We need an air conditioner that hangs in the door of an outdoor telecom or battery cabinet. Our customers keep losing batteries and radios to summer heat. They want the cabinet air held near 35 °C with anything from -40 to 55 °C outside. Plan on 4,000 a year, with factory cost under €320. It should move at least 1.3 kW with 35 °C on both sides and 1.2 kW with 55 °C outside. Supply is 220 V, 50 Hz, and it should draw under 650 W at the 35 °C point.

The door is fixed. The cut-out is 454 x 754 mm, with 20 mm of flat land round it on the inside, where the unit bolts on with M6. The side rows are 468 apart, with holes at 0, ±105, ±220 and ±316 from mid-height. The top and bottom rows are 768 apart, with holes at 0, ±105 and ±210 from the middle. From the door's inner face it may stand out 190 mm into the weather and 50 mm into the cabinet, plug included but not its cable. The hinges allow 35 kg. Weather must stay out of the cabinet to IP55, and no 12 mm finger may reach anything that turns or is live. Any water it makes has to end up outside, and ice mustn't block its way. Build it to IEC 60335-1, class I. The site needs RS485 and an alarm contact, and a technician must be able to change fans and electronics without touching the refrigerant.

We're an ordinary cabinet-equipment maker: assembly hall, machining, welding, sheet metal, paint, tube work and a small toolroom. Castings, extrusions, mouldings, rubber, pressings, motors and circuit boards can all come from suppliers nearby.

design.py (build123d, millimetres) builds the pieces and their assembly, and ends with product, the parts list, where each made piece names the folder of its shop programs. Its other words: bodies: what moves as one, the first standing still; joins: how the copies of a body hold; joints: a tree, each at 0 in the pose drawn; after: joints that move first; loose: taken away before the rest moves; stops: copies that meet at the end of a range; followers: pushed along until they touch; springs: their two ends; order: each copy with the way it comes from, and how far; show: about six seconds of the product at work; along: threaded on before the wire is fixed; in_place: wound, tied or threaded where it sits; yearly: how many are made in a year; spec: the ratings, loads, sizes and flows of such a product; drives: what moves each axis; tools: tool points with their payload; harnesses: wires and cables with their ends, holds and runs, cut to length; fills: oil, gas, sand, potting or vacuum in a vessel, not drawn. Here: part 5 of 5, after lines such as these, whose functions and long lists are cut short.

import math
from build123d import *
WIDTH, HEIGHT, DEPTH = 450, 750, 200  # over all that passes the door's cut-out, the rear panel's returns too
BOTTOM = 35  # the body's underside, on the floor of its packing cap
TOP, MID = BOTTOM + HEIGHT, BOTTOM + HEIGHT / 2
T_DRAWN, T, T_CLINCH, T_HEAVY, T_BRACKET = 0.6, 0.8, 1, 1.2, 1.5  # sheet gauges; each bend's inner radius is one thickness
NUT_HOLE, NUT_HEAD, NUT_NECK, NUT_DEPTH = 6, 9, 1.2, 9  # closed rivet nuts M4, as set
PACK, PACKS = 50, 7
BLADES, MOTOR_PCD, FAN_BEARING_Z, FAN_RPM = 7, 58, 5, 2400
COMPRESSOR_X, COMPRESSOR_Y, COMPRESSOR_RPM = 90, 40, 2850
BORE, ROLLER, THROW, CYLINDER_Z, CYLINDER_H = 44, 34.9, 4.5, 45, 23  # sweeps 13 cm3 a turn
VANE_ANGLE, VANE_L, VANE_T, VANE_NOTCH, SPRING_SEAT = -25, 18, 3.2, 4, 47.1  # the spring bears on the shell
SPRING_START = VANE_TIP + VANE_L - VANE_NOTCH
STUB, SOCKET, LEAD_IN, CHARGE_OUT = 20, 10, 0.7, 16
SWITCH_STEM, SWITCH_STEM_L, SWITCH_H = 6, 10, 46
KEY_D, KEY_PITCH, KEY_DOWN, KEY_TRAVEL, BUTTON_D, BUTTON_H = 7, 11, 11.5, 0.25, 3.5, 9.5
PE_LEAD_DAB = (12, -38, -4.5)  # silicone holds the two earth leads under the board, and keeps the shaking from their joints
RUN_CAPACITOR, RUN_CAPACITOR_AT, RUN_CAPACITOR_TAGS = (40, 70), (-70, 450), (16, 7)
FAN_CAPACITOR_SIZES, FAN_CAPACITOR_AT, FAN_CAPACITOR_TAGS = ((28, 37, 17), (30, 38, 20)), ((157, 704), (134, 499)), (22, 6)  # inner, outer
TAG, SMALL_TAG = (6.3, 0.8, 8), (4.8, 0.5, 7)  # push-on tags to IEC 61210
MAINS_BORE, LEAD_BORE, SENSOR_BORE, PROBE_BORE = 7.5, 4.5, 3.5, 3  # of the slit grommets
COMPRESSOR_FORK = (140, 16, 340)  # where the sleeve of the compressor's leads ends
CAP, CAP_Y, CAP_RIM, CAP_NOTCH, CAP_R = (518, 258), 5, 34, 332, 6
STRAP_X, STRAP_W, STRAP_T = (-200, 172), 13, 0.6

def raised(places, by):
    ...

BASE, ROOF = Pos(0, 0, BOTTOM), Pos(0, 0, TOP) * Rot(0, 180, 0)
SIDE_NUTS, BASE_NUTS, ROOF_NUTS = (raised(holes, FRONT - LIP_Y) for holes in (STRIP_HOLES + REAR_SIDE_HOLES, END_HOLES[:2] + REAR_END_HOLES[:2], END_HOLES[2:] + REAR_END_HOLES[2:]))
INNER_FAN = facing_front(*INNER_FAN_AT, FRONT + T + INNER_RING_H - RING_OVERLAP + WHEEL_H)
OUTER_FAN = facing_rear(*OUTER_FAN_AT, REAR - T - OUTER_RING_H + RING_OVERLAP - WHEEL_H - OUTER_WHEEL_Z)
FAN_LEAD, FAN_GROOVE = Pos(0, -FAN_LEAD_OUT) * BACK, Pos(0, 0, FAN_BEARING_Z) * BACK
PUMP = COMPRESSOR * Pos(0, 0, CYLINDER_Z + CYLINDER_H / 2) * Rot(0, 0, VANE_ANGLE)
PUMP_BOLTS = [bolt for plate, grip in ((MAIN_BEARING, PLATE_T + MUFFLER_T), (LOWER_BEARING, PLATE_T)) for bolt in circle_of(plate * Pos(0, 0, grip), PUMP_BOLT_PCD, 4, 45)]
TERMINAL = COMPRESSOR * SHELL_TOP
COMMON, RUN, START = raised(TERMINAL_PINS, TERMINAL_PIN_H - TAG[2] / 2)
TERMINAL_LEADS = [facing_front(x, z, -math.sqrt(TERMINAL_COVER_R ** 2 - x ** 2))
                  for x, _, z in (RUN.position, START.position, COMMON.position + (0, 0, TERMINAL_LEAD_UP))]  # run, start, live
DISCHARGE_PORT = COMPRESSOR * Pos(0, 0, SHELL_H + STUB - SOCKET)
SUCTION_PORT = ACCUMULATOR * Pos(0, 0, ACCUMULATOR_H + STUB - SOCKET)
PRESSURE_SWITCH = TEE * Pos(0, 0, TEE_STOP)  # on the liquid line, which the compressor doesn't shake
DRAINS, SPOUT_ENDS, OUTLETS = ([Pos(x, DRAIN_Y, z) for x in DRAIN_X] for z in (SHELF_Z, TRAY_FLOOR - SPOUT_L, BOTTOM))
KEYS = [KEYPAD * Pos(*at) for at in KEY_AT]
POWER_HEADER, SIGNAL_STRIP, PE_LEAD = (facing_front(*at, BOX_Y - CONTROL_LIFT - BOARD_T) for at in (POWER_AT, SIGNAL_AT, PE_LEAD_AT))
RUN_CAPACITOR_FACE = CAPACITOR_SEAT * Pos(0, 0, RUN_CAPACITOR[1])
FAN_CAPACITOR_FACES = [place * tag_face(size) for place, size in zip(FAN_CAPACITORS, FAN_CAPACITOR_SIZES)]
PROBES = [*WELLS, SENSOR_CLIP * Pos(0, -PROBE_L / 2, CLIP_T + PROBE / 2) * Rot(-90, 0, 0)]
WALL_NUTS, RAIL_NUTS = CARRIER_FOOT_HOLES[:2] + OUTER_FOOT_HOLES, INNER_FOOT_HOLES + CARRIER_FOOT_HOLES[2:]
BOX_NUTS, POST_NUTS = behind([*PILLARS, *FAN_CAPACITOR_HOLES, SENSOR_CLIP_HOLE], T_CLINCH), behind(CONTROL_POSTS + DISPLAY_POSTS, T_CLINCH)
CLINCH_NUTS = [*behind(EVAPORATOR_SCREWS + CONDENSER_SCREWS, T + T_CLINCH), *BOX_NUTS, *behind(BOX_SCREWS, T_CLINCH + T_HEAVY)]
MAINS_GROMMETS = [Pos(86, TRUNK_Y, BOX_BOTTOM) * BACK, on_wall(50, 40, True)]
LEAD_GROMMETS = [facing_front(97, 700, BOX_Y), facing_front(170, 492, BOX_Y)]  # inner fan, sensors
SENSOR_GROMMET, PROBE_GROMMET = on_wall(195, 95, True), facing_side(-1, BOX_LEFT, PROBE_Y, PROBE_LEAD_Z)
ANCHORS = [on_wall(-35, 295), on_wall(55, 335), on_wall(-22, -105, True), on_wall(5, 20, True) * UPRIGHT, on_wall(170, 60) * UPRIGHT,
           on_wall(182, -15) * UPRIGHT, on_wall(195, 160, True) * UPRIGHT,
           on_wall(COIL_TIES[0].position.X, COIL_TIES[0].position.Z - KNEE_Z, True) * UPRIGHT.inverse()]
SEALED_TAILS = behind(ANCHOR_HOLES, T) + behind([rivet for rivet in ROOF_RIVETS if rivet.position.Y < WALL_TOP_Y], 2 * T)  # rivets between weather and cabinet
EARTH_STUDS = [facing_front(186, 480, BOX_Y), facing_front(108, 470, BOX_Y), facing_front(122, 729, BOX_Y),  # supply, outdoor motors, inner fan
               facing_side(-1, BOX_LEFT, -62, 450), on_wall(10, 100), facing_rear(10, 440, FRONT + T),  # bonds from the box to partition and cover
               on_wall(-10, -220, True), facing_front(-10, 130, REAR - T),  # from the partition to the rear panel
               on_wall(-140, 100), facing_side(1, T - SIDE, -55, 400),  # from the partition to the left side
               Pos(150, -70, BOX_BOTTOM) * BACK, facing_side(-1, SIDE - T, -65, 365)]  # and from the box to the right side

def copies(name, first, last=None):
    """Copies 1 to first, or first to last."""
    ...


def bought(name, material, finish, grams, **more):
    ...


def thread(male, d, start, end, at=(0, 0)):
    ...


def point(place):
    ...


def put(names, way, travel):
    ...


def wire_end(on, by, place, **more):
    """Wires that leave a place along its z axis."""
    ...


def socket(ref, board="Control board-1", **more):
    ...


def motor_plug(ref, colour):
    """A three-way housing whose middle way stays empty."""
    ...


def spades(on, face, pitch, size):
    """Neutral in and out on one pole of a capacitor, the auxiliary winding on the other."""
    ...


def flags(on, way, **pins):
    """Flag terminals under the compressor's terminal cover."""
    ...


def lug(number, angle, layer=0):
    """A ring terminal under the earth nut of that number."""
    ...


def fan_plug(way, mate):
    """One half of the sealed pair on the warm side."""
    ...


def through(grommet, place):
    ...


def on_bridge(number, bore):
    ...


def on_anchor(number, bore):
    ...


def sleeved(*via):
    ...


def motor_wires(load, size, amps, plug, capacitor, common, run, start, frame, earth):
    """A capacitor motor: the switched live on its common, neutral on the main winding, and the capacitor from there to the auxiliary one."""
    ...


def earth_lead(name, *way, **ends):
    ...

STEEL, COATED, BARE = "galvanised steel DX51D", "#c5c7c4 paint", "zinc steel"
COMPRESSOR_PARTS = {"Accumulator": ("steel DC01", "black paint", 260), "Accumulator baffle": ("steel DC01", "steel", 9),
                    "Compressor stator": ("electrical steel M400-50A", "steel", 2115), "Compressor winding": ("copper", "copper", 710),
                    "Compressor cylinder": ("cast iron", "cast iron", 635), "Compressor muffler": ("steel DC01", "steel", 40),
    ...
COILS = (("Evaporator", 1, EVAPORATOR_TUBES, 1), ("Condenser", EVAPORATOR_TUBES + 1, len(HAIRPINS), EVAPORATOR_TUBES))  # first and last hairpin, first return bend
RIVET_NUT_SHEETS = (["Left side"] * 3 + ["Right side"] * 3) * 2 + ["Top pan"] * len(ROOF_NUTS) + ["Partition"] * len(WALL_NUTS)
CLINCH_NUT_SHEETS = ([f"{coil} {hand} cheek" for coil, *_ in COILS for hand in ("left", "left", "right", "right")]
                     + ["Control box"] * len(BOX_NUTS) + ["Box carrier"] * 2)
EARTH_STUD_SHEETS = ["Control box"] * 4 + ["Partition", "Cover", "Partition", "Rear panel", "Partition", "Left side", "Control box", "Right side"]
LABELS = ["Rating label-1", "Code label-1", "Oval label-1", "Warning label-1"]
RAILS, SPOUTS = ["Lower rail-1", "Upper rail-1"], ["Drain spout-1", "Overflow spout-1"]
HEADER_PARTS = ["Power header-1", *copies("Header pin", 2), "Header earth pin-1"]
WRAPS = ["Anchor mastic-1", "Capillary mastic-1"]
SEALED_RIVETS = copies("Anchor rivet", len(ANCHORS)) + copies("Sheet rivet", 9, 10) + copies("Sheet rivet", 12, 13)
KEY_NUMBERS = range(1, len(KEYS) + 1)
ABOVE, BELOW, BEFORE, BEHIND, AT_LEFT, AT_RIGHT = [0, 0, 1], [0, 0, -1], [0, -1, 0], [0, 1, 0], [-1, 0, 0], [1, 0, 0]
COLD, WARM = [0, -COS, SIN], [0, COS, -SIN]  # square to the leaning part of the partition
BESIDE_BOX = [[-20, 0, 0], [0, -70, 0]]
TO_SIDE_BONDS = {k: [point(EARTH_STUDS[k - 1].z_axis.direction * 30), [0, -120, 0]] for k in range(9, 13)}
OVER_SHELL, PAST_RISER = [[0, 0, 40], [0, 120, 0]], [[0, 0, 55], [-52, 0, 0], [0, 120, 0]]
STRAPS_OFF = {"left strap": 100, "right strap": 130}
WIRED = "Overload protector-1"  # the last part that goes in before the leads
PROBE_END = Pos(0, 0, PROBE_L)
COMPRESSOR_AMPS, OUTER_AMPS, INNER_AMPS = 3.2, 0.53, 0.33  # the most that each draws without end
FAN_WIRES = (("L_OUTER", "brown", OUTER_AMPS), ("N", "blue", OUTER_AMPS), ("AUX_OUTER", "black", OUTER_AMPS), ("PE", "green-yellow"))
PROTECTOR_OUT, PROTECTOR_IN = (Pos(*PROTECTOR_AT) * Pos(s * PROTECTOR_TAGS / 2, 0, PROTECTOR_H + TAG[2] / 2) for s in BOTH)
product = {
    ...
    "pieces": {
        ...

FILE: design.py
        **{name: bought("blind rivet nut M4, flat head, closed end, sheet 0.5-2, steel", "mild steel", BARE, 2, set=True, threads=[thread(False, 4, -grip - NUT_NECK, -NUT_DEPTH)])
           for name, grip in (("Rivet nut", T), ("Base rivet nut", T_HEAVY), ("Rail rivet nut", 2 * T))},
        "Clinch nut": {"bought": "CLINCH M4"},
        "Post nut": {"bought": "CLINCH M3"},
        "Stay nut": {"bought": "CLINCH M5"},
        **{name: {"bought": f"ISO7045 {size} with nylon locking patch"} for size, *names in (
            ("M5x8", "Stay screw"), ("M4x10", "Panel screw", "Frame screw"), ("M4x8", "Motor screw, thread lock", "Wall screw", "Box screw"), ("M3x6", "Board screw"), ("M3x8", "Keypad screw"),
            ("M2x6", "Header screw"))
           for name in names},
        "Plug screw": {"bought": "ISO7045 M2x10"},
        **{name: bought(f"steel blind rivet 3.2 x {length}, dome, closed end, zinc steel, grip {grip}", "mild steel", BARE, 0.6, set=True)
           for name, length, grip in (*[(f"{use} rivet", 6.5, "0.5 to 1.8") for use in ("Sheet", "Ring")], *[(f"{use} rivet", 8, "1.5 to 3") for use in ("Frame", "Base", "Anchor", "Stay")])},
        "Packing strap": bought("PP strapping 13 x 0.6, heat-sealed", "PP", "#e6e07a plastic", 12, flexible=True),
    },
    "bodies": {
        "case": ["Base pan-1"], "inner wheel": ["Inner fan rotor-1", "Inner fan rotor pack-1", "Inner fan wheel-1", "Inner fan circlip-1"],
        "outer wheel": ["Outer fan rotor-1", "Outer fan rotor pack-1", "Outer fan wheel-1", "Outer fan circlip-1"],
        "rotor": ["Compressor rotor-1", "Rotor cage-1", "Lower counterweight-1", "Upper counterweight-1", "Compressor shaft-1", "Oil paddle-1"],
        "roller": ["Compressor roller-1"], "vane": ["Compressor vane-1"],
        **{f"key {k}": [f"Key-{k}", f"Key switch button-{k}"] for k in KEY_NUMBERS},
        "top cap": ["Packing cap-2"], "left strap": ["Packing strap-1"], "right strap": ["Packing strap-2"],
    },
    "joins": [
        *[[stud, "Base pan-1", "press"] for stud in copies("Mount stud", 3)],
        *[[nut, f"{sheet}-1", "stake"] for nut, sheet in zip(copies("Rivet nut", len(RIVET_NUT_SHEETS)), RIVET_NUT_SHEETS)],  # their necks fold behind the sheet
        *[[nut, "Base pan-1", "stake"] for nut in copies("Base rivet nut", len(BASE_NUTS))],
        *[[rail, "Partition-1", "weld"] for rail in RAILS],  # nine spot welds each, on pins through the nuts' holes
        *[[nut, sheet, "stake"] for nut, rail in zip(copies("Rail rivet nut", len(RAIL_NUTS)), RAILS[:1] * 2 + RAILS[1:] * 4) for sheet in (rail, "Partition-1")],
        *[[nut, f"{sheet}-1", "press"] for nut, sheet in zip(copies("Clinch nut", len(CLINCH_NUTS)), CLINCH_NUT_SHEETS)],
        ["Stay nut-1", "Drier stay-1", "press"],
        *[[nut, "Control box-1", "press"] for nut in copies("Post nut", len(POST_NUTS))],
        *[[stud, f"{sheet}-1", "weld"] for stud, sheet in zip(copies("Earth stud", len(EARTH_STUDS)), EARTH_STUD_SHEETS)],
        *[[tube, plate, "press"] for coil, first, last, _ in COILS for tube in copies("Hairpin", first, last)
          for plate in (*copies(f"{coil} fins", PACKS), f"{coil} left cheek-1", f"{coil} right cheek-1")],
        *[[f"Return bend-{bend + k}", f"Hairpin-{first + k + end}", "solder"] for _, first, last, bend in COILS for k in range(last - first) for end in (0, 1)],
        *[[f"{a}-1", b, "solder"] for a, b in (
            ("Discharge line", "Compressor shell-1"), ("Discharge line", "Hairpin-8"), ("Liquid line", "Hairpin-19"), ("Switch tee", "Liquid line-1"), ("Switch valve", "Switch tee-1"),
            ("Switch tee", "Liquid line-2"), ("Filter drier", "Liquid line-2"), ("Capillary", "Filter drier-1"), ("Capillary", "Inlet reducer-1"),
            ("Inlet reducer", "Hairpin-1"), ("Suction line", "Hairpin-7"), ("Suction line", "Accumulator-1"), ("Charging tube", "Accumulator-1"),
            ("Suction line", "Sensor well-1"), ("Drain spout", "Drip tray-1"), ("Overflow spout", "Drip tray-1"))],
        ["Sensor well-2", "Hairpin-17", "solder"],
        *[[f"Thermistor-{k}", f"Sensor well-{k}", "glue"] for k in (1, 2)],  # heat-conducting silicone
        ["Thermistor-3", "Sensor clip-1", "clamp"],
        ["Filter drier-1", "Drier cushion-1", "clamp"],
        *[[wrap, "Capillary-1", "glue"] for wrap in WRAPS],
        ["Anchor tie-1", "Anchor mastic-1", "tie"], ["Anchor tie-1", "Tie anchor-8", "tie"], ["Capillary tie-1", "Capillary mastic-1", "tie"],
        *[[hose, spout, "press"] for hose, spout in zip(copies("Drain hose", 2), SPOUTS)],
        *[[tie, hose, "tie"] for tie, hose in zip(copies("Hose tie", 2), copies("Drain hose", 2))],
        ["Suction sleeve-1", "Suction line-1", "glue"],
        *[[f"{name}-1", "Partition-1", "glue"] for name in ("Upper liner", "Lower liner", "Pipe seal", "Tray pad")],
        *[[f"{seam} seam sealant-1", f"{sheet}-1", "glue"] for seam, *sheets in (
            ("Left", "Left side"), ("Right", "Right side"), ("Roof", "Left side", "Right side", "Top pan"), ("Floor", "Left side", "Right side", "Base pan")) for sheet in ("Partition", *sheets)],
        ["Drip tray-1", "Tray pad-1", "glue"], ["Tray strip-1", "Cover-1", "glue"], ["Tray seal-1", "Evaporator fins-4", "glue"],

        *[[dab, rivet, "glue"] for dab, rivet in zip(copies("Rivet sealant", len(SEALED_TAILS)), SEALED_RIVETS)],
        *[[seal, pack, "glue"] for seal, pack in zip(copies("Coil seal", 3), ("Evaporator fins-4", "Condenser fins-4", "Condenser fins-4"))],  # stuck along the whole coil
        *[[f"Flange {seal}-1", flange, "glue"] for seal in ("gasket", "sealant") for flange in copies("Side flange", 2) + copies("End flange", 2)],
        *[[f"{seal}-1", f"{name}-1", "glue"] for seal in ("Cover gasket", "Rear gasket", "Flange sealant") for name in ("Left side", "Right side", "Base pan", "Top pan")],
        *[[part, "Control board-1", "solder"] for part in (*HEADER_PARTS, "Signal strip-1")],
        *[[part, "Display board-1", "solder"] for part in ["LCD-1", *copies("Key switch", len(KEYS))]],
        *[[f"Key-{k}", f"Key switch button-{k}", "press"] for k in KEY_NUMBERS],
        ["Keypad overlay-1", "Keypad bezel-1", "glue"],
        *[[label, "Cover-1", "glue"] for label in LABELS],
        ["Base pan-1", "Packing cap-1", "rests"],
    ],
    "joints": [
        {"name": "inner fan", "type": "hinge", "on": "case", "moves": "inner wheel", "at": point(INNER_FAN), "axis": BEHIND},
        {"name": "outer fan", "type": "hinge", "on": "case", "moves": "outer wheel", "at": point(OUTER_FAN), "axis": BEFORE},
        {"name": "compressor", "type": "hinge", "on": "case", "moves": "rotor", "at": point(PUMP), "axis": ABOVE},
        {"name": "roller", "type": "hinge", "on": "rotor", "moves": "roller", "at": point(PUMP * Pos(-THROW, 0)), "axis": ABOVE},
        {"name": "vane", "type": "slide", "on": "case", "moves": "vane", "at": point(PUMP * Pos(BORE / 2, 0)), "axis": list(PUMP.x_axis.direction), "range": [0, 2 * THROW]},
        *[{"name": f"key {k}", "type": "slide", "on": "case", "moves": f"key {k}", "at": point(place), "axis": BEHIND, "range": [0, KEY_TRAVEL]} for k, place in zip(KEY_NUMBERS, KEYS)],
        *[{"name": name, "type": "slide", "on": "case", "moves": name, "at": [x, CAP_Y, MID], "axis": way, "range": [0, STRAPS_OFF[name]], "loose": True}
          for name, x, way in zip(STRAPS_OFF, STRAP_X, (AT_LEFT, AT_RIGHT))],  # the installer cuts the straps
        {"name": "top cap", "type": "slide", "on": "case", "moves": "top cap", "at": point(ROOF), "axis": ABOVE, "range": [0, 100], "loose": True, "after": STRAPS_OFF},
    ],
    "stops": [{"joint": f"key {k}", "at": KEY_TRAVEL, "between": [f"Key switch button-{k}", f"Key switch-{k}"]} for k in KEY_NUMBERS],  # at rest the switch holds its button inside
    "followers": [{"joint": "vane", "between": ["Compressor vane-1", "Compressor roller-1"], "toward": -1}],
    "springs": [{"copy": "Vane spring-1", "from": ["vane", point(PUMP * Pos(SPRING_START, 0))], "to": ["case", point(PUMP * Pos(SPRING_SEAT, 0))]}],
    "drives": [
        {"joint": "inner fan", "by": ["Inner fan motor-1", "Inner fan rotor-1"], "rated": 0.14, "peak": 0.21, "speed": 6 * FAN_RPM, "brake": False},
        {"joint": "outer fan", "by": ["Outer fan motor-1", "Outer fan rotor-1"], "rated": 0.26, "peak": 0.39, "speed": 6 * FAN_RPM, "brake": False},
        {"joint": "compressor", "by": ["Compressor stator-1", "Compressor rotor-1"], "rated": 1.65, "peak": 4, "speed": 6 * COMPRESSOR_RPM, "brake": False},
    ],
    # The inner wheel moves 400 m3/h against 147 Pa and takes 0.12 N m; the outer one moves 730 m3/h against 153 Pa and takes 0.24 N m.
    # With 35 C on both sides, 11 g/s of R134a boil at 4.3 bar and condense at 13 bar: 1.6 kW of cooling for 1.1 N m at the compressor's shaft, and 570 W in all.
    # With 55 C outside it gives 1.4 kW at 21 bar for 1.53 N m, and draws 730 W; pulling a cabinet down from 55 C takes 1.9 N m for some minutes.
    "fills": [{"in": "Compressor shell-1", "of": "ester oil", "litres": 0.25}, {"in": "Accumulator-1", "of": "R134a gas", "litres": 0.18}],
    # Supplies: 220 V 50 Hz at the power plug, 2.7 A at the rating point and 4.1 A at most, fused T10 A; behind T3.15 A both fans and the isolated module, 12 V 0.42 A; 5 V 0.06 A from that.
    # Compressor, 1.9 to 3.2 A: relay K1, overload protector and run capacitor; 4 x 1.0 mm2. Outer fan, 0.53 A: K2 and 3 uF; 4 x 0.5 mm2 in the same sleeve, then a sealed plug.
    # Inner fan, 0.33 A: K3 and 2 uF; 4 x 0.5 mm2. Pressure switch: in the 12 V feed of K1's coil. Three thermistors: 5 V inputs. These have 2 x AWG24 each.
    # Keypad: 5 V and a serial line, 4 x AWG26. Earth: two ways from the header's earth pole to a stud of its own in the box, each with its own solder pin, track, pad,
    # lead of 1.5 mm2 and lug (IEC 60335-1, 27.6). Such leads go on from the box to partition, cover and right side, and from the partition to left side and rear panel, all on masked weld studs.
    # Each pan is bonded to the sides by six steel rivets that swell in tight, masked holes, and each flange by five. Every unit is tested for 0.1 ohm at 25 A.
    # The motors' plugs lie at the left of the box, those of sensors and keypad at its right.
    "harnesses": [
        {"name": "Outdoor motors", "after": WIRED,
         "ends": {"compressor plug": motor_plug("J2", "white"), "fan plug": motor_plug("J3", "red"),
                  "run capacitor": spades("Run capacitor-1", RUN_CAPACITOR_FACE, RUN_CAPACITOR_TAGS, TAG),
                  "fan capacitor": spades("Outer fan capacitor-1", FAN_CAPACITOR_FACES[1], FAN_CAPACITOR_TAGS, SMALL_TAG),
                  "compressor earth": lug(2, 215), "fan earth": lug(2, 150, 1), "shell": lug(13, 270),
                  "run pin": flags("Compressor shell-1", -1, R=RUN), "start pin": flags("Compressor shell-1", -1, S=START), "protector": flags("Overload protector-1", -1, L=PROTECTOR_IN),
                  "fan": fan_plug(ABOVE, "Outer fan lead.plug")},
         "holds": {"upper": on_bridge(1, 5.5), "lower": on_bridge(2, MAINS_BORE), "box": through("Mains grommet-1", MAINS_GROMMETS[0]),
                   "wall": through("Wall grommet-1", MAINS_GROMMETS[1]), "fork": {"at": point(COMPRESSOR_FORK), "along": ABOVE},
                   "far": on_anchor(4, LEAD_BORE), **{lead: through("Terminal grommet-1", TERMINAL * bore) for lead, bore in zip(("run", "start", "live"), TERMINAL_LEADS)}},
         "runs": [["compressor plug", 48, "upper"], ["fan plug", 59, "upper"], sleeved("upper", 114, "lower", 47, "box", 100, "wall", 120, "fork"),
                  ["run capacitor", 65, "lower"], ["fan capacitor", 60, "lower"], ["compressor earth", 60, "lower"], ["fan earth", 55, "lower"],
                  ["fork", 55, "run", 11.3, "run pin"], ["fork", 52, "start", 19.5, "start pin"], ["fork", 45, "live", 60, "protector"], ["fork", 78, "shell"], sleeved("wall", 80, "far", 29, "fan")],
         "wires": motor_wires("COMP", "1.0 mm2 silicone", COMPRESSOR_AMPS, "compressor plug", "run capacitor", "protector.L", "run pin.R", "start pin.S", "shell.1", "compressor earth")
         + motor_wires("OUTER", "0.5 mm2", OUTER_AMPS, "fan plug", "fan capacitor", "fan.1", "fan.2", "fan.3", "fan.4", "fan earth")},
        {"name": "Outer fan lead", "after": WIRED,
         "ends": {"plug": fan_plug(BELOW, "Outdoor motors.fan"), "fan": wire_end("Outer fan motor-1", "lead", OUTER_FAN * FAN_LEAD)},
         "holds": {"near": on_anchor(3, LEAD_BORE)}, "runs": [sleeved("plug", 62, "near", 83, "fan")],
         "wires": [[net, f"plug.{pin}", f"fan.{pin}", f"0.5 mm2 {colour}", *amps] for pin, (net, colour, *amps) in enumerate(FAN_WIRES, 1)]},
        {"name": "Protector link", "after": WIRED,
         "ends": {"protector": flags("Overload protector-1", -1, C=PROTECTOR_OUT), "terminal": flags("Compressor shell-1", 1, C=COMMON)},
         "runs": [["protector", 22, "terminal"]], "wires": [["COMMON", "protector.C", "terminal.C", "1.0 mm2 silicone brown", COMPRESSOR_AMPS]]},
        {"name": "Inner fan", "after": WIRED,
         "ends": {"plug": motor_plug("J4", "blue"), "earth": lug(3, 180), "fan": wire_end("Inner fan motor-1", "lead", INNER_FAN * FAN_LEAD),
                  "capacitor": spades("Inner fan capacitor-1", FAN_CAPACITOR_FACES[0], FAN_CAPACITOR_TAGS, SMALL_TAG)},
         "holds": {"box": through("Lead grommet-1", LEAD_GROMMETS[0]), "far": on_anchor(2, LEAD_BORE), "near": on_anchor(1, LEAD_BORE)},
         "runs": [["plug", 88, [94, -80, 670], "box"], ["capacitor", 45, "box"], ["earth", 45, "box"], sleeved("box", 95, "far", 103, "near", 85, "fan")],
         "wires": motor_wires("INNER", "0.5 mm2", INNER_AMPS, "plug", "capacitor", "fan.1", "fan.2", "fan.3", "fan.4", "earth")},
        {"name": "Circuit sensors", "after": WIRED,
         "ends": {"probe plug": socket("J8"), "switch plug": socket("J9"), "evaporator": wire_end("Thermistor-1", "lead", PROBES[0] * PROBE_END),
                  "condenser": wire_end("Thermistor-2", "lead", PROBES[1] * PROBE_END), "switch": wire_end("Pressure switch-1", "lead", PRESSURE_SWITCH * Pos(0, 0, SWITCH_H))},
         "holds": {"box": through("Lead grommet-2", LEAD_GROMMETS[1]), "wall": through("Sensor grommet-1", SENSOR_GROMMET),
                   "upper": on_anchor(5, PROBE_BORE), "lower": on_anchor(6, PROBE_BORE), "warm": on_anchor(7, PROBE_BORE)},
         "runs": [["probe plug", 55, "box"], ["switch plug", 55, "box"], sleeved("box", 75, "wall", 82, "warm", 105, "condenser"), sleeved("warm", 80, "switch"),
                  sleeved("box", 98, "upper", 80, "lower", 85, "evaporator")],
         "wires": [["T_EVAP", "probe plug.1", "evaporator.1", "AWG24 white", 0.001], ["GND", "probe plug.2", "evaporator.2", "AWG24 black", 0.001],
                   ["T_COND", "probe plug.3", "condenser.1", "AWG24 grey", 0.001], ["GND", "probe plug.4", "condenser.2", "AWG24 black", 0.001],
                   ["PRESSURE", "switch plug.1", "switch.1", "AWG24 orange", 0.04], ["+12V", "switch plug.3", "switch.2", "AWG24 red", 0.04]]},
        {"name": "Return air probe", "after": WIRED,
         "ends": {"plug": socket("J7"), "probe": wire_end("Thermistor-3", "lead", PROBES[2] * PROBE_END)},
         "holds": {"box": through("Probe grommet-1", PROBE_GROMMET), "floor": on_bridge(3, PROBE_BORE), "side": on_bridge(4, PROBE_BORE)},
         "runs": [sleeved("probe", 46, "box", 78, "floor", 68, "side"), ["side", 80, "plug"]],
         "wires": [["T_RETURN", "plug.1", "probe.1", "AWG24 white", 0.001], ["GND", "plug.2", "probe.2", "AWG24 black", 0.001]]},
        {"name": "Keypad lead", "after": "Keypad screw-1", "ends": {"control": socket("J6"), "keypad": socket("J1", "Display board-1")}, "runs": [["control", 55, "keypad"]],
         "wires": [[net, f"control.{pin}", f"keypad.{pin}", f"AWG26 {colour}", 0.03]
                   for pin, (net, colour) in enumerate((("+5V", "red"), ("TO_KEYPAD", "white"), ("FROM_KEYPAD", "grey"), ("GND", "black")), 1)]},
        {"name": "Supply earth", "after": WIRED,
         "ends": {"board": socket("J5", out=BEHIND, after="Power header-1"), "first": lug(1, 80), "second": lug(1, 125, 1)},
         "holds": {"dab": {"by": "glue", "on": "Control board-1", "at": point(PE_LEAD * Pos(*PE_LEAD_DAB)), "along": BELOW, "after": "Power header-1"}},
         "runs": [["board", 52, "dab"], ["dab", 62, "first"], ["dab", 62, "second"]],
         "wires": [["PE", f"board.{pad}", f"{end}.1", "1.5 mm2 green-yellow"] for pad, end in enumerate(("first", "second"), 1)]},
        earth_lead("Partition bond", 80, box=lug(4, 180), partition=lug(5, 0)),
        earth_lead("Cover bond", 145, box=lug(4, 270, 1), cover=lug(6, 270)),
        earth_lead("Rear panel bond", 180, partition=lug(7, 270), panel=lug(8, 270)),
        earth_lead("Left side bond", 110, partition=lug(9, 180), side=lug(10, 90)),
        earth_lead("Right side bond", 85, box=lug(11, 0), side=lug(12, 90)),
    ],
    "order": [
        *[{"group": f"{coil.lower()} cheek", "steps": [{"put": [f"{coil} right cheek-1"]}, put(copies("Clinch nut", nut, nut + 1), way, 130)]}
          for coil, nut, way in (("Evaporator", 3, BEFORE), ("Condenser", 7, WARM))],
        *[{"group": coil.lower(), "steps": [
            {"put": [f"{coil} left cheek-1"]}, put(copies("Clinch nut", nut, nut + 1), way, 130),
            *[put(pack, AT_RIGHT, 30) for pack in copies(f"{coil} fins", PACKS)], put(f"@{coil.lower()} cheek", AT_RIGHT, 30),
            put(copies("Hairpin", first, last), AT_LEFT, 400), put(copies("Return bend", bend, bend + last - first - 1), AT_RIGHT, 30)]}
          for (coil, first, last, bend), nut, way in zip(COILS, (1, 5), (BEFORE, WARM))],
        {"group": "sealed evaporator", "steps": [{"put": ["@evaporator"]}, put("Tray seal-1", BELOW, 40)]},
        {"group": "tray", "steps": [{"put": ["Drip tray-1"]}, put(SPOUTS, BELOW, 40), put("Tray pad-1", BELOW, 40)]},
        {"group": "suction", "steps": [{"put": ["Suction line-1"]}, put("Sensor well-1", BELOW, 30)]},
        {"group": "liquid", "steps": [{"put": ["Filter drier-1", "Drier core-1"]}, put("Liquid line-2", ABOVE, 30), put("Switch tee-1", ABOVE, 30), put("Switch valve-1", ABOVE, 30),
                                      put("Liquid line-1", AT_LEFT, 30), put("Capillary-1", BELOW, 30), put("Inlet reducer-1", AT_LEFT, 30)]},
        {"group": "stay", "steps": [{"put": ["Drier stay-1"]}, put("Stay nut-1", AT_LEFT, 30)]},
        *[{"group": side.lower(), "steps": [{"put": [f"{side}-1"]}, put(f"Earth stud-{stud}", way, 30)]} for side, stud, way in (("Left side", 10, AT_RIGHT), ("Right side", 12, AT_LEFT))],
        {"group": "core", "steps": [
            {"put": ["Partition-1"]}, put(RAILS, COLD, 200), put(["Earth stud-5", "Earth stud-9"], COLD, 100), put("Earth stud-7", BEHIND, 100), put("Upper liner-1", COLD, 200), put("Lower liner-1", BEFORE, 100),
            put(copies("Grommet", 2), ABOVE, 30), {"put": ["@tray"], "path": [[0, 0, 30], [0, -120, 0]]},
            put(copies("Rail rivet nut", len(RAIL_NUTS)) + copies("Rivet nut", 17, 18), COLD, 30), put(copies("Rivet nut", 19, 20), WARM, 30),
            {"put": ["@sealed evaporator"], "path": [[0, 0, 23], [0, -100, 0]]}, put(copies("Sealing washer", 4), BEHIND, 30), put(copies("Wall screw", 4), BEHIND, 30),
            put(copies("Rivet nut", 21, 22), BEHIND, 30),
            *[put([f"{name}-{k}" for k in numbers], way, 30) for numbers, way in (((1, 2, 5), COLD), ((3, 8), BEHIND), ((6,), BEFORE), ((4, 7), WARM)) for name in ("Tie anchor", "Anchor rivet")],
            {"put": copies("Rivet sealant", len(ANCHORS)), "in_place": "poured"},
            put("@condenser", WARM, 150), put(copies("Sealing washer", 5, 8), COLD, 30), put(copies("Wall screw", 5, 8), COLD, 30), put("Sensor well-2", AT_RIGHT, 80),
            put("@stay", AT_RIGHT, 80), put(copies("Stay rivet", 2), AT_RIGHT, 80), put("Discharge line-1", AT_RIGHT, 150), put("@suction", AT_RIGHT, 80),
            {"put": ["@liquid"], "path": [[9, 0, 0], [0, 12, 0], [80, 0, 0]]},
            {"put": ["Drier clip-1", "Drier cushion-1"], "in_place": "opened"}, {"put": ["Stay washer-1"], "path": [[0, -3, 0], [60, 0, 0]]}, put("Stay screw-1", AT_RIGHT, 60),
            {"put": ["Left seam sealant-1"], "in_place": "poured"}, put("@left side", AT_LEFT, 40), put(copies("Sheet rivet", 4), AT_LEFT, 20)]},
        {"group": "compressor", "steps": [{"put": [f"{name}-1" for name in ("Compressor shell", *COMPRESSOR_PARTS)] + copies("Pump bolt", len(PUMP_BOLTS))},
                                          put(copies("Compressor mount", 3), BELOW, 30), put(copies("Mount sleeve", 3), BELOW, 30)]},
        *[{"group": f"{fan.lower()} fan", "steps": [{"put": [f"{fan} fan {part}-1" for part in ("motor", "stator pack", "winding", "rotor", "rotor pack", "wheel", "circlip")] + copies(f"{fan} fan bearing", 2)},
                                                    put(f"{fan} fan bracket-1", way, 30), put(copies("Motor screw, thread lock", screw, screw + 3), way, 30)]}
          for fan, way, screw in (("Inner", BEHIND, 1), ("Outer", BEFORE, 5))],
        {"group": "control board", "steps": [{"put": ["Control board-1"]}, put(HEADER_PARTS, BEFORE, 20), put(copies("Header screw", 2), BEHIND, 20), put("Signal strip-1", BEFORE, 20)]},
        {"group": "carrier", "steps": [{"put": ["Box carrier-1"]}, put(copies("Clinch nut", 15, 16), BEHIND, 100)]},
        {"group": "keypad", "steps": [
            {"put": ["Display board-1"]}, *[put([f"Key switch-{k}", f"Key switch button-{k}"], BEFORE, 20) for k in KEY_NUMBERS], put("LCD-1", BEFORE, 20),
            put(copies("Key", len(KEYS)), BEFORE, 20), put("Keypad bezel-1", BEFORE, 20), put("Keypad overlay-1", BEFORE, 20)]},
        {"group": "box", "steps": [
            {"put": ["Control box-1"]}, put(copies("Clinch nut", 9, 13) + copies("Post nut", len(POST_NUTS)), BEHIND, 20), {"put": ["Clinch nut-14"], "path": [[10, 0, 0], [0, -50, 0]]},
            put(copies("Earth stud", 3), BEFORE, 70), put("Earth stud-4", AT_LEFT, 30), put("Earth stud-11", BELOW, 30),
            put(copies("Cover pillar", 3) + copies("Board standoff", 5) + copies("Keypad standoff", 4), BEFORE, 70),
            {"put": ["Run capacitor-1"], "path": [[-12, 0, 0], [0, -70, 0]]}, put("Capacitor nut-1", AT_RIGHT, 20),
            put(["Inner fan capacitor-1", "Outer fan capacitor-1"], BEFORE, 70), put(copies("Box washer", 3, 4), BEFORE, 70), put(copies("Box screw", 3, 4), BEFORE, 70),
            put("Sensor clip-1", AT_LEFT, 20), put("Thermistor-3", ABOVE, 100), put("Box washer-5", AT_LEFT, 20), put("Box screw-5", AT_LEFT, 20)]},
        # The two panels' earth nuts are only started in their groups, and come off again for the lugs
        {"group": "cover", "steps": [{"put": ["Cover-1"]}, put("Earth stud-6", BEHIND, 20), put("Inner inlet ring-1", BEHIND, 20), put("Tray strip-1", BEHIND, 20),
                                     put(copies("Ring rivet", 4), BEFORE, 20), put("Earth washer-6", BEHIND, 20), put("Earth nut-6", BEHIND, 20)]},
        {"group": "rear", "steps": [{"put": ["Rear panel-1"]}, put("Earth stud-8", BEFORE, 20), put("Outer inlet ring-1", BEFORE, 20),
                                    put(copies("Ring rivet", 5, 8), BEHIND, 20), put("Earth washer-8", BEFORE, 20), put("Earth nut-8", BEFORE, 20)]},
        {"put": ["Base pan-1"]}, put(copies("Mount stud", 3), BELOW, 40),
        put("@compressor", ABOVE, 50), put(copies("Mount washer", 3), ABOVE, 300), put(copies("Mount nut", 3), ABOVE, 300), put("Charging tube-1", ABOVE, 30),
        # The core comes down with the left side until its foot stands on the pan; both pipe ends enter the compressor's flared stubs in plain view.
        # It is riveted to the pan before these two joints are brazed.
        put("@core", ABOVE, 800), put(copies("Frame rivet", 3), AT_LEFT, 20), put(copies("Frame rivet", 22, 24), BELOW, 20),
        put("Pressure switch-1", ABOVE, 30),
        put("Coil seal-1", BEFORE, 60), put(copies("Coil seal", 2, 3), BEHIND, 60),
        {"put": ["Pipe seal-1", "Suction sleeve-1"], "in_place": "opened"}, put(copies("Drain hose", 2), BELOW, 80), {"put": WRAPS, "in_place": "wound"},
        {"put": ["Anchor tie-1", "Capillary tie-1", *copies("Hose tie", 2)], "in_place": "tied"}, put(copies("Thermistor", 2), AT_RIGHT, 80),
        {"put": ["Right seam sealant-1"], "in_place": "poured"}, put("@right side", AT_RIGHT, 40), put("Top pan-1", ABOVE, 40), put(copies("Sheet rivet", 9, 11), AT_LEFT, 20),
        put(copies("Frame rivet", 4, 6) + copies("Sheet rivet", 5, 8) + copies("Sheet rivet", 12, 14), AT_RIGHT, 20), put(copies("Sheet rivet", 15, 17), ABOVE, 20),
        put("Side flange-1", AT_LEFT, 20), put(copies("Frame rivet", 7, 11), AT_LEFT, 30), put("Side flange-2", AT_RIGHT, 20), put(copies("Frame rivet", 12, 16), AT_RIGHT, 30),
        put("End flange-1", BELOW, 30), put(copies("Base rivet", 5), BELOW, 30), put("End flange-2", ABOVE, 30), put(copies("Frame rivet", 17, 21), ABOVE, 30),
        put(copies("Rivet nut", 6) + copies("Rivet nut", 13, 14) + copies("Base rivet nut", 2), BEFORE, 20),
        put(copies("Rivet nut", 7, 12) + copies("Rivet nut", 15, 16) + copies("Base rivet nut", 3, 4), BEHIND, 20),
        put("Flange gasket-1", BEHIND, 200), put("Switch plug-1", AT_RIGHT, 20),
        {"put": ["Roof seam sealant-1", "Floor seam sealant-1", "Flange sealant-1", *copies("Rivet sealant", len(ANCHORS) + 1, len(SEALED_TAILS))], "in_place": "poured"},
        put("@outer fan", BEHIND, 150), put(copies("Frame screw", 5, 6), WARM, 130), put(copies("Frame screw", 7, 8), BEHIND, 130),
        {"put": ["@inner fan"], "path": [point(Vector(COLD) * 25), [0, -150, 0]]}, put(copies("Frame screw", 2), COLD, 130),
        {"put": copies("Frame screw", 3, 4), "path": [point(Vector(COLD) * 30), [0, 0, 18], [0, -140, 0]]},
        put("@carrier", BEFORE, 170), put(copies("Frame screw", 9, 12), COLD, 20),
        {"put": ["@box"], "path": [[0, -10, 0], [-12, 0, 0], [0, -70, 0]]}, put(copies("Box washer", 2), BEFORE, 70), put(copies("Box screw", 2), BEFORE, 70),
        put("@control board", BEFORE, 50), put(copies("Board screw", 5), BEFORE, 50),
        put(copies("Earth washer", 3), BEFORE, 70), {"put": ["Earth washer-4"], "path": BESIDE_BOX}, put("Earth washer-5", COLD, 120), put("Earth washer-7", BEHIND, 130),
        *[{"put": [f"Earth washer-{k}"], "path": path} for k, path in TO_SIDE_BONDS.items()],
        {"put": ["Terminal gasket-1"], "path": PAST_RISER}, *[{"put": [part], "path": OVER_SHELL} for part in ("Earth washer-13", "Overload protector-1", "Earth nut-13")],
        *[{"put": [part], "path": PAST_RISER} for part in ("Terminal grommet-1", "Terminal cover-1", "Sealing washer-9", "Terminal nut-1")],
        {"put": ["Mains grommet-1"], "path": [[0, 0, -10], [0, -40, 0]]}, put("Wall grommet-1", WARM, 130), put(copies("Lead grommet", 2) + copies("Earth nut", 3), BEFORE, 70),
        {"put": ["Sensor grommet-1"], "path": [point(Vector(WARM) * 20), [-35, 0, 0], [0, 100, 0]]},
        {"put": ["Probe grommet-1", "Earth nut-4"], "path": BESIDE_BOX}, put("Earth nut-5", COLD, 120), put("Earth nut-7", BEHIND, 130),
        *[{"put": [f"Earth nut-{k}"], "path": path} for k, path in TO_SIDE_BONDS.items()],
        put("@keypad", BEFORE, 30), put(copies("Keypad screw", 4), BEFORE, 30),
        put("Rear gasket-1", BEHIND, 20), put("@rear", BEHIND, 40), put(copies("Panel washer", 14, 23), BEHIND, 20), put(copies("Panel screw", 14, 23), BEHIND, 20),
        put("Cover gasket-1", BEFORE, 20), put("@cover", BEFORE, 40), put(["Left edge strip-1", "Right edge strip-1"], BEFORE, 20),
        put(copies("Panel washer", 13), BEFORE, 20), put(copies("Panel screw", 13), BEFORE, 20),
        put(["Power plug-1", *copies("Plug contact", 3)], BEFORE, 30), put(copies("Plug screw", 2), BEFORE, 30), put(LABELS, BEFORE, 20),
        put("Packing cap-1", BELOW, 80), put("Packing cap-2", ABOVE, 80), {"put": copies("Packing strap", 2), "in_place": "tied"},  # heat-sealed
    ],
    "show": [
        {"move": STRAPS_OFF, "seconds": 0.8}, {"move": {"top cap": 100}, "seconds": 0.7},
        {"move": {"key 3": KEY_TRAVEL}, "seconds": 0.25}, {"move": {"key 3": 0}, "seconds": 0.25},
        {"move": {"inner fan": 1800, "outer fan": 1800, "compressor": 2160}, "seconds": 4, "steady": True},
    ],
    "spec": {
        "size": [*CAP, HEIGHT + 2 * BOTTOM],  # as packed
        "grams": 29000,
        "volts": 220, "hz": 50, "watts": 570, "amps": 2.7, "ka": 1.5, "cooling": "forced air",  # rated with 35 C on both sides
        "ip": "IP55",  # between the weather and the cabinet; the grilles themselves are IP2X
        "use": "outdoor", "celsius": [-40, 55], "rpm": COMPRESSOR_RPM,
        "mates": [["Side flange-1", "holes 105"],  # its middle three; the others follow at 115 and 96
                  ["End flange-1", "holes 105"], ["Earth stud-1", "stud M4"], ["Run capacitor-1", "stud M8"]],
        "swap": {"pull": BEFORE, "grip": "Side flange-1", "release": "screws", "live": False, "tools": True},
        "loads": [{"in": part, "bar": 40} for part in ("Hairpin-1", "Return bend-1", "Discharge line-1", "Suction line-1", "Compressor shell-1", "Accumulator-1")],  # the circuit's proof pressure
        "flows": [{"of": "R134a", "bar": 26, "in": point(DISCHARGE_PORT * Pos(0, 0, SOCKET)), "out": point(SUCTION_PORT * Pos(0, 0, SOCKET)), "bore": 1.4},
                  *[{"of": "water", "bar": 0, "in": point(drain), "out": point(outlet), "bore": 7} for drain, outlet in zip(DRAINS, raised(OUTLETS, 2))]],
    },
}
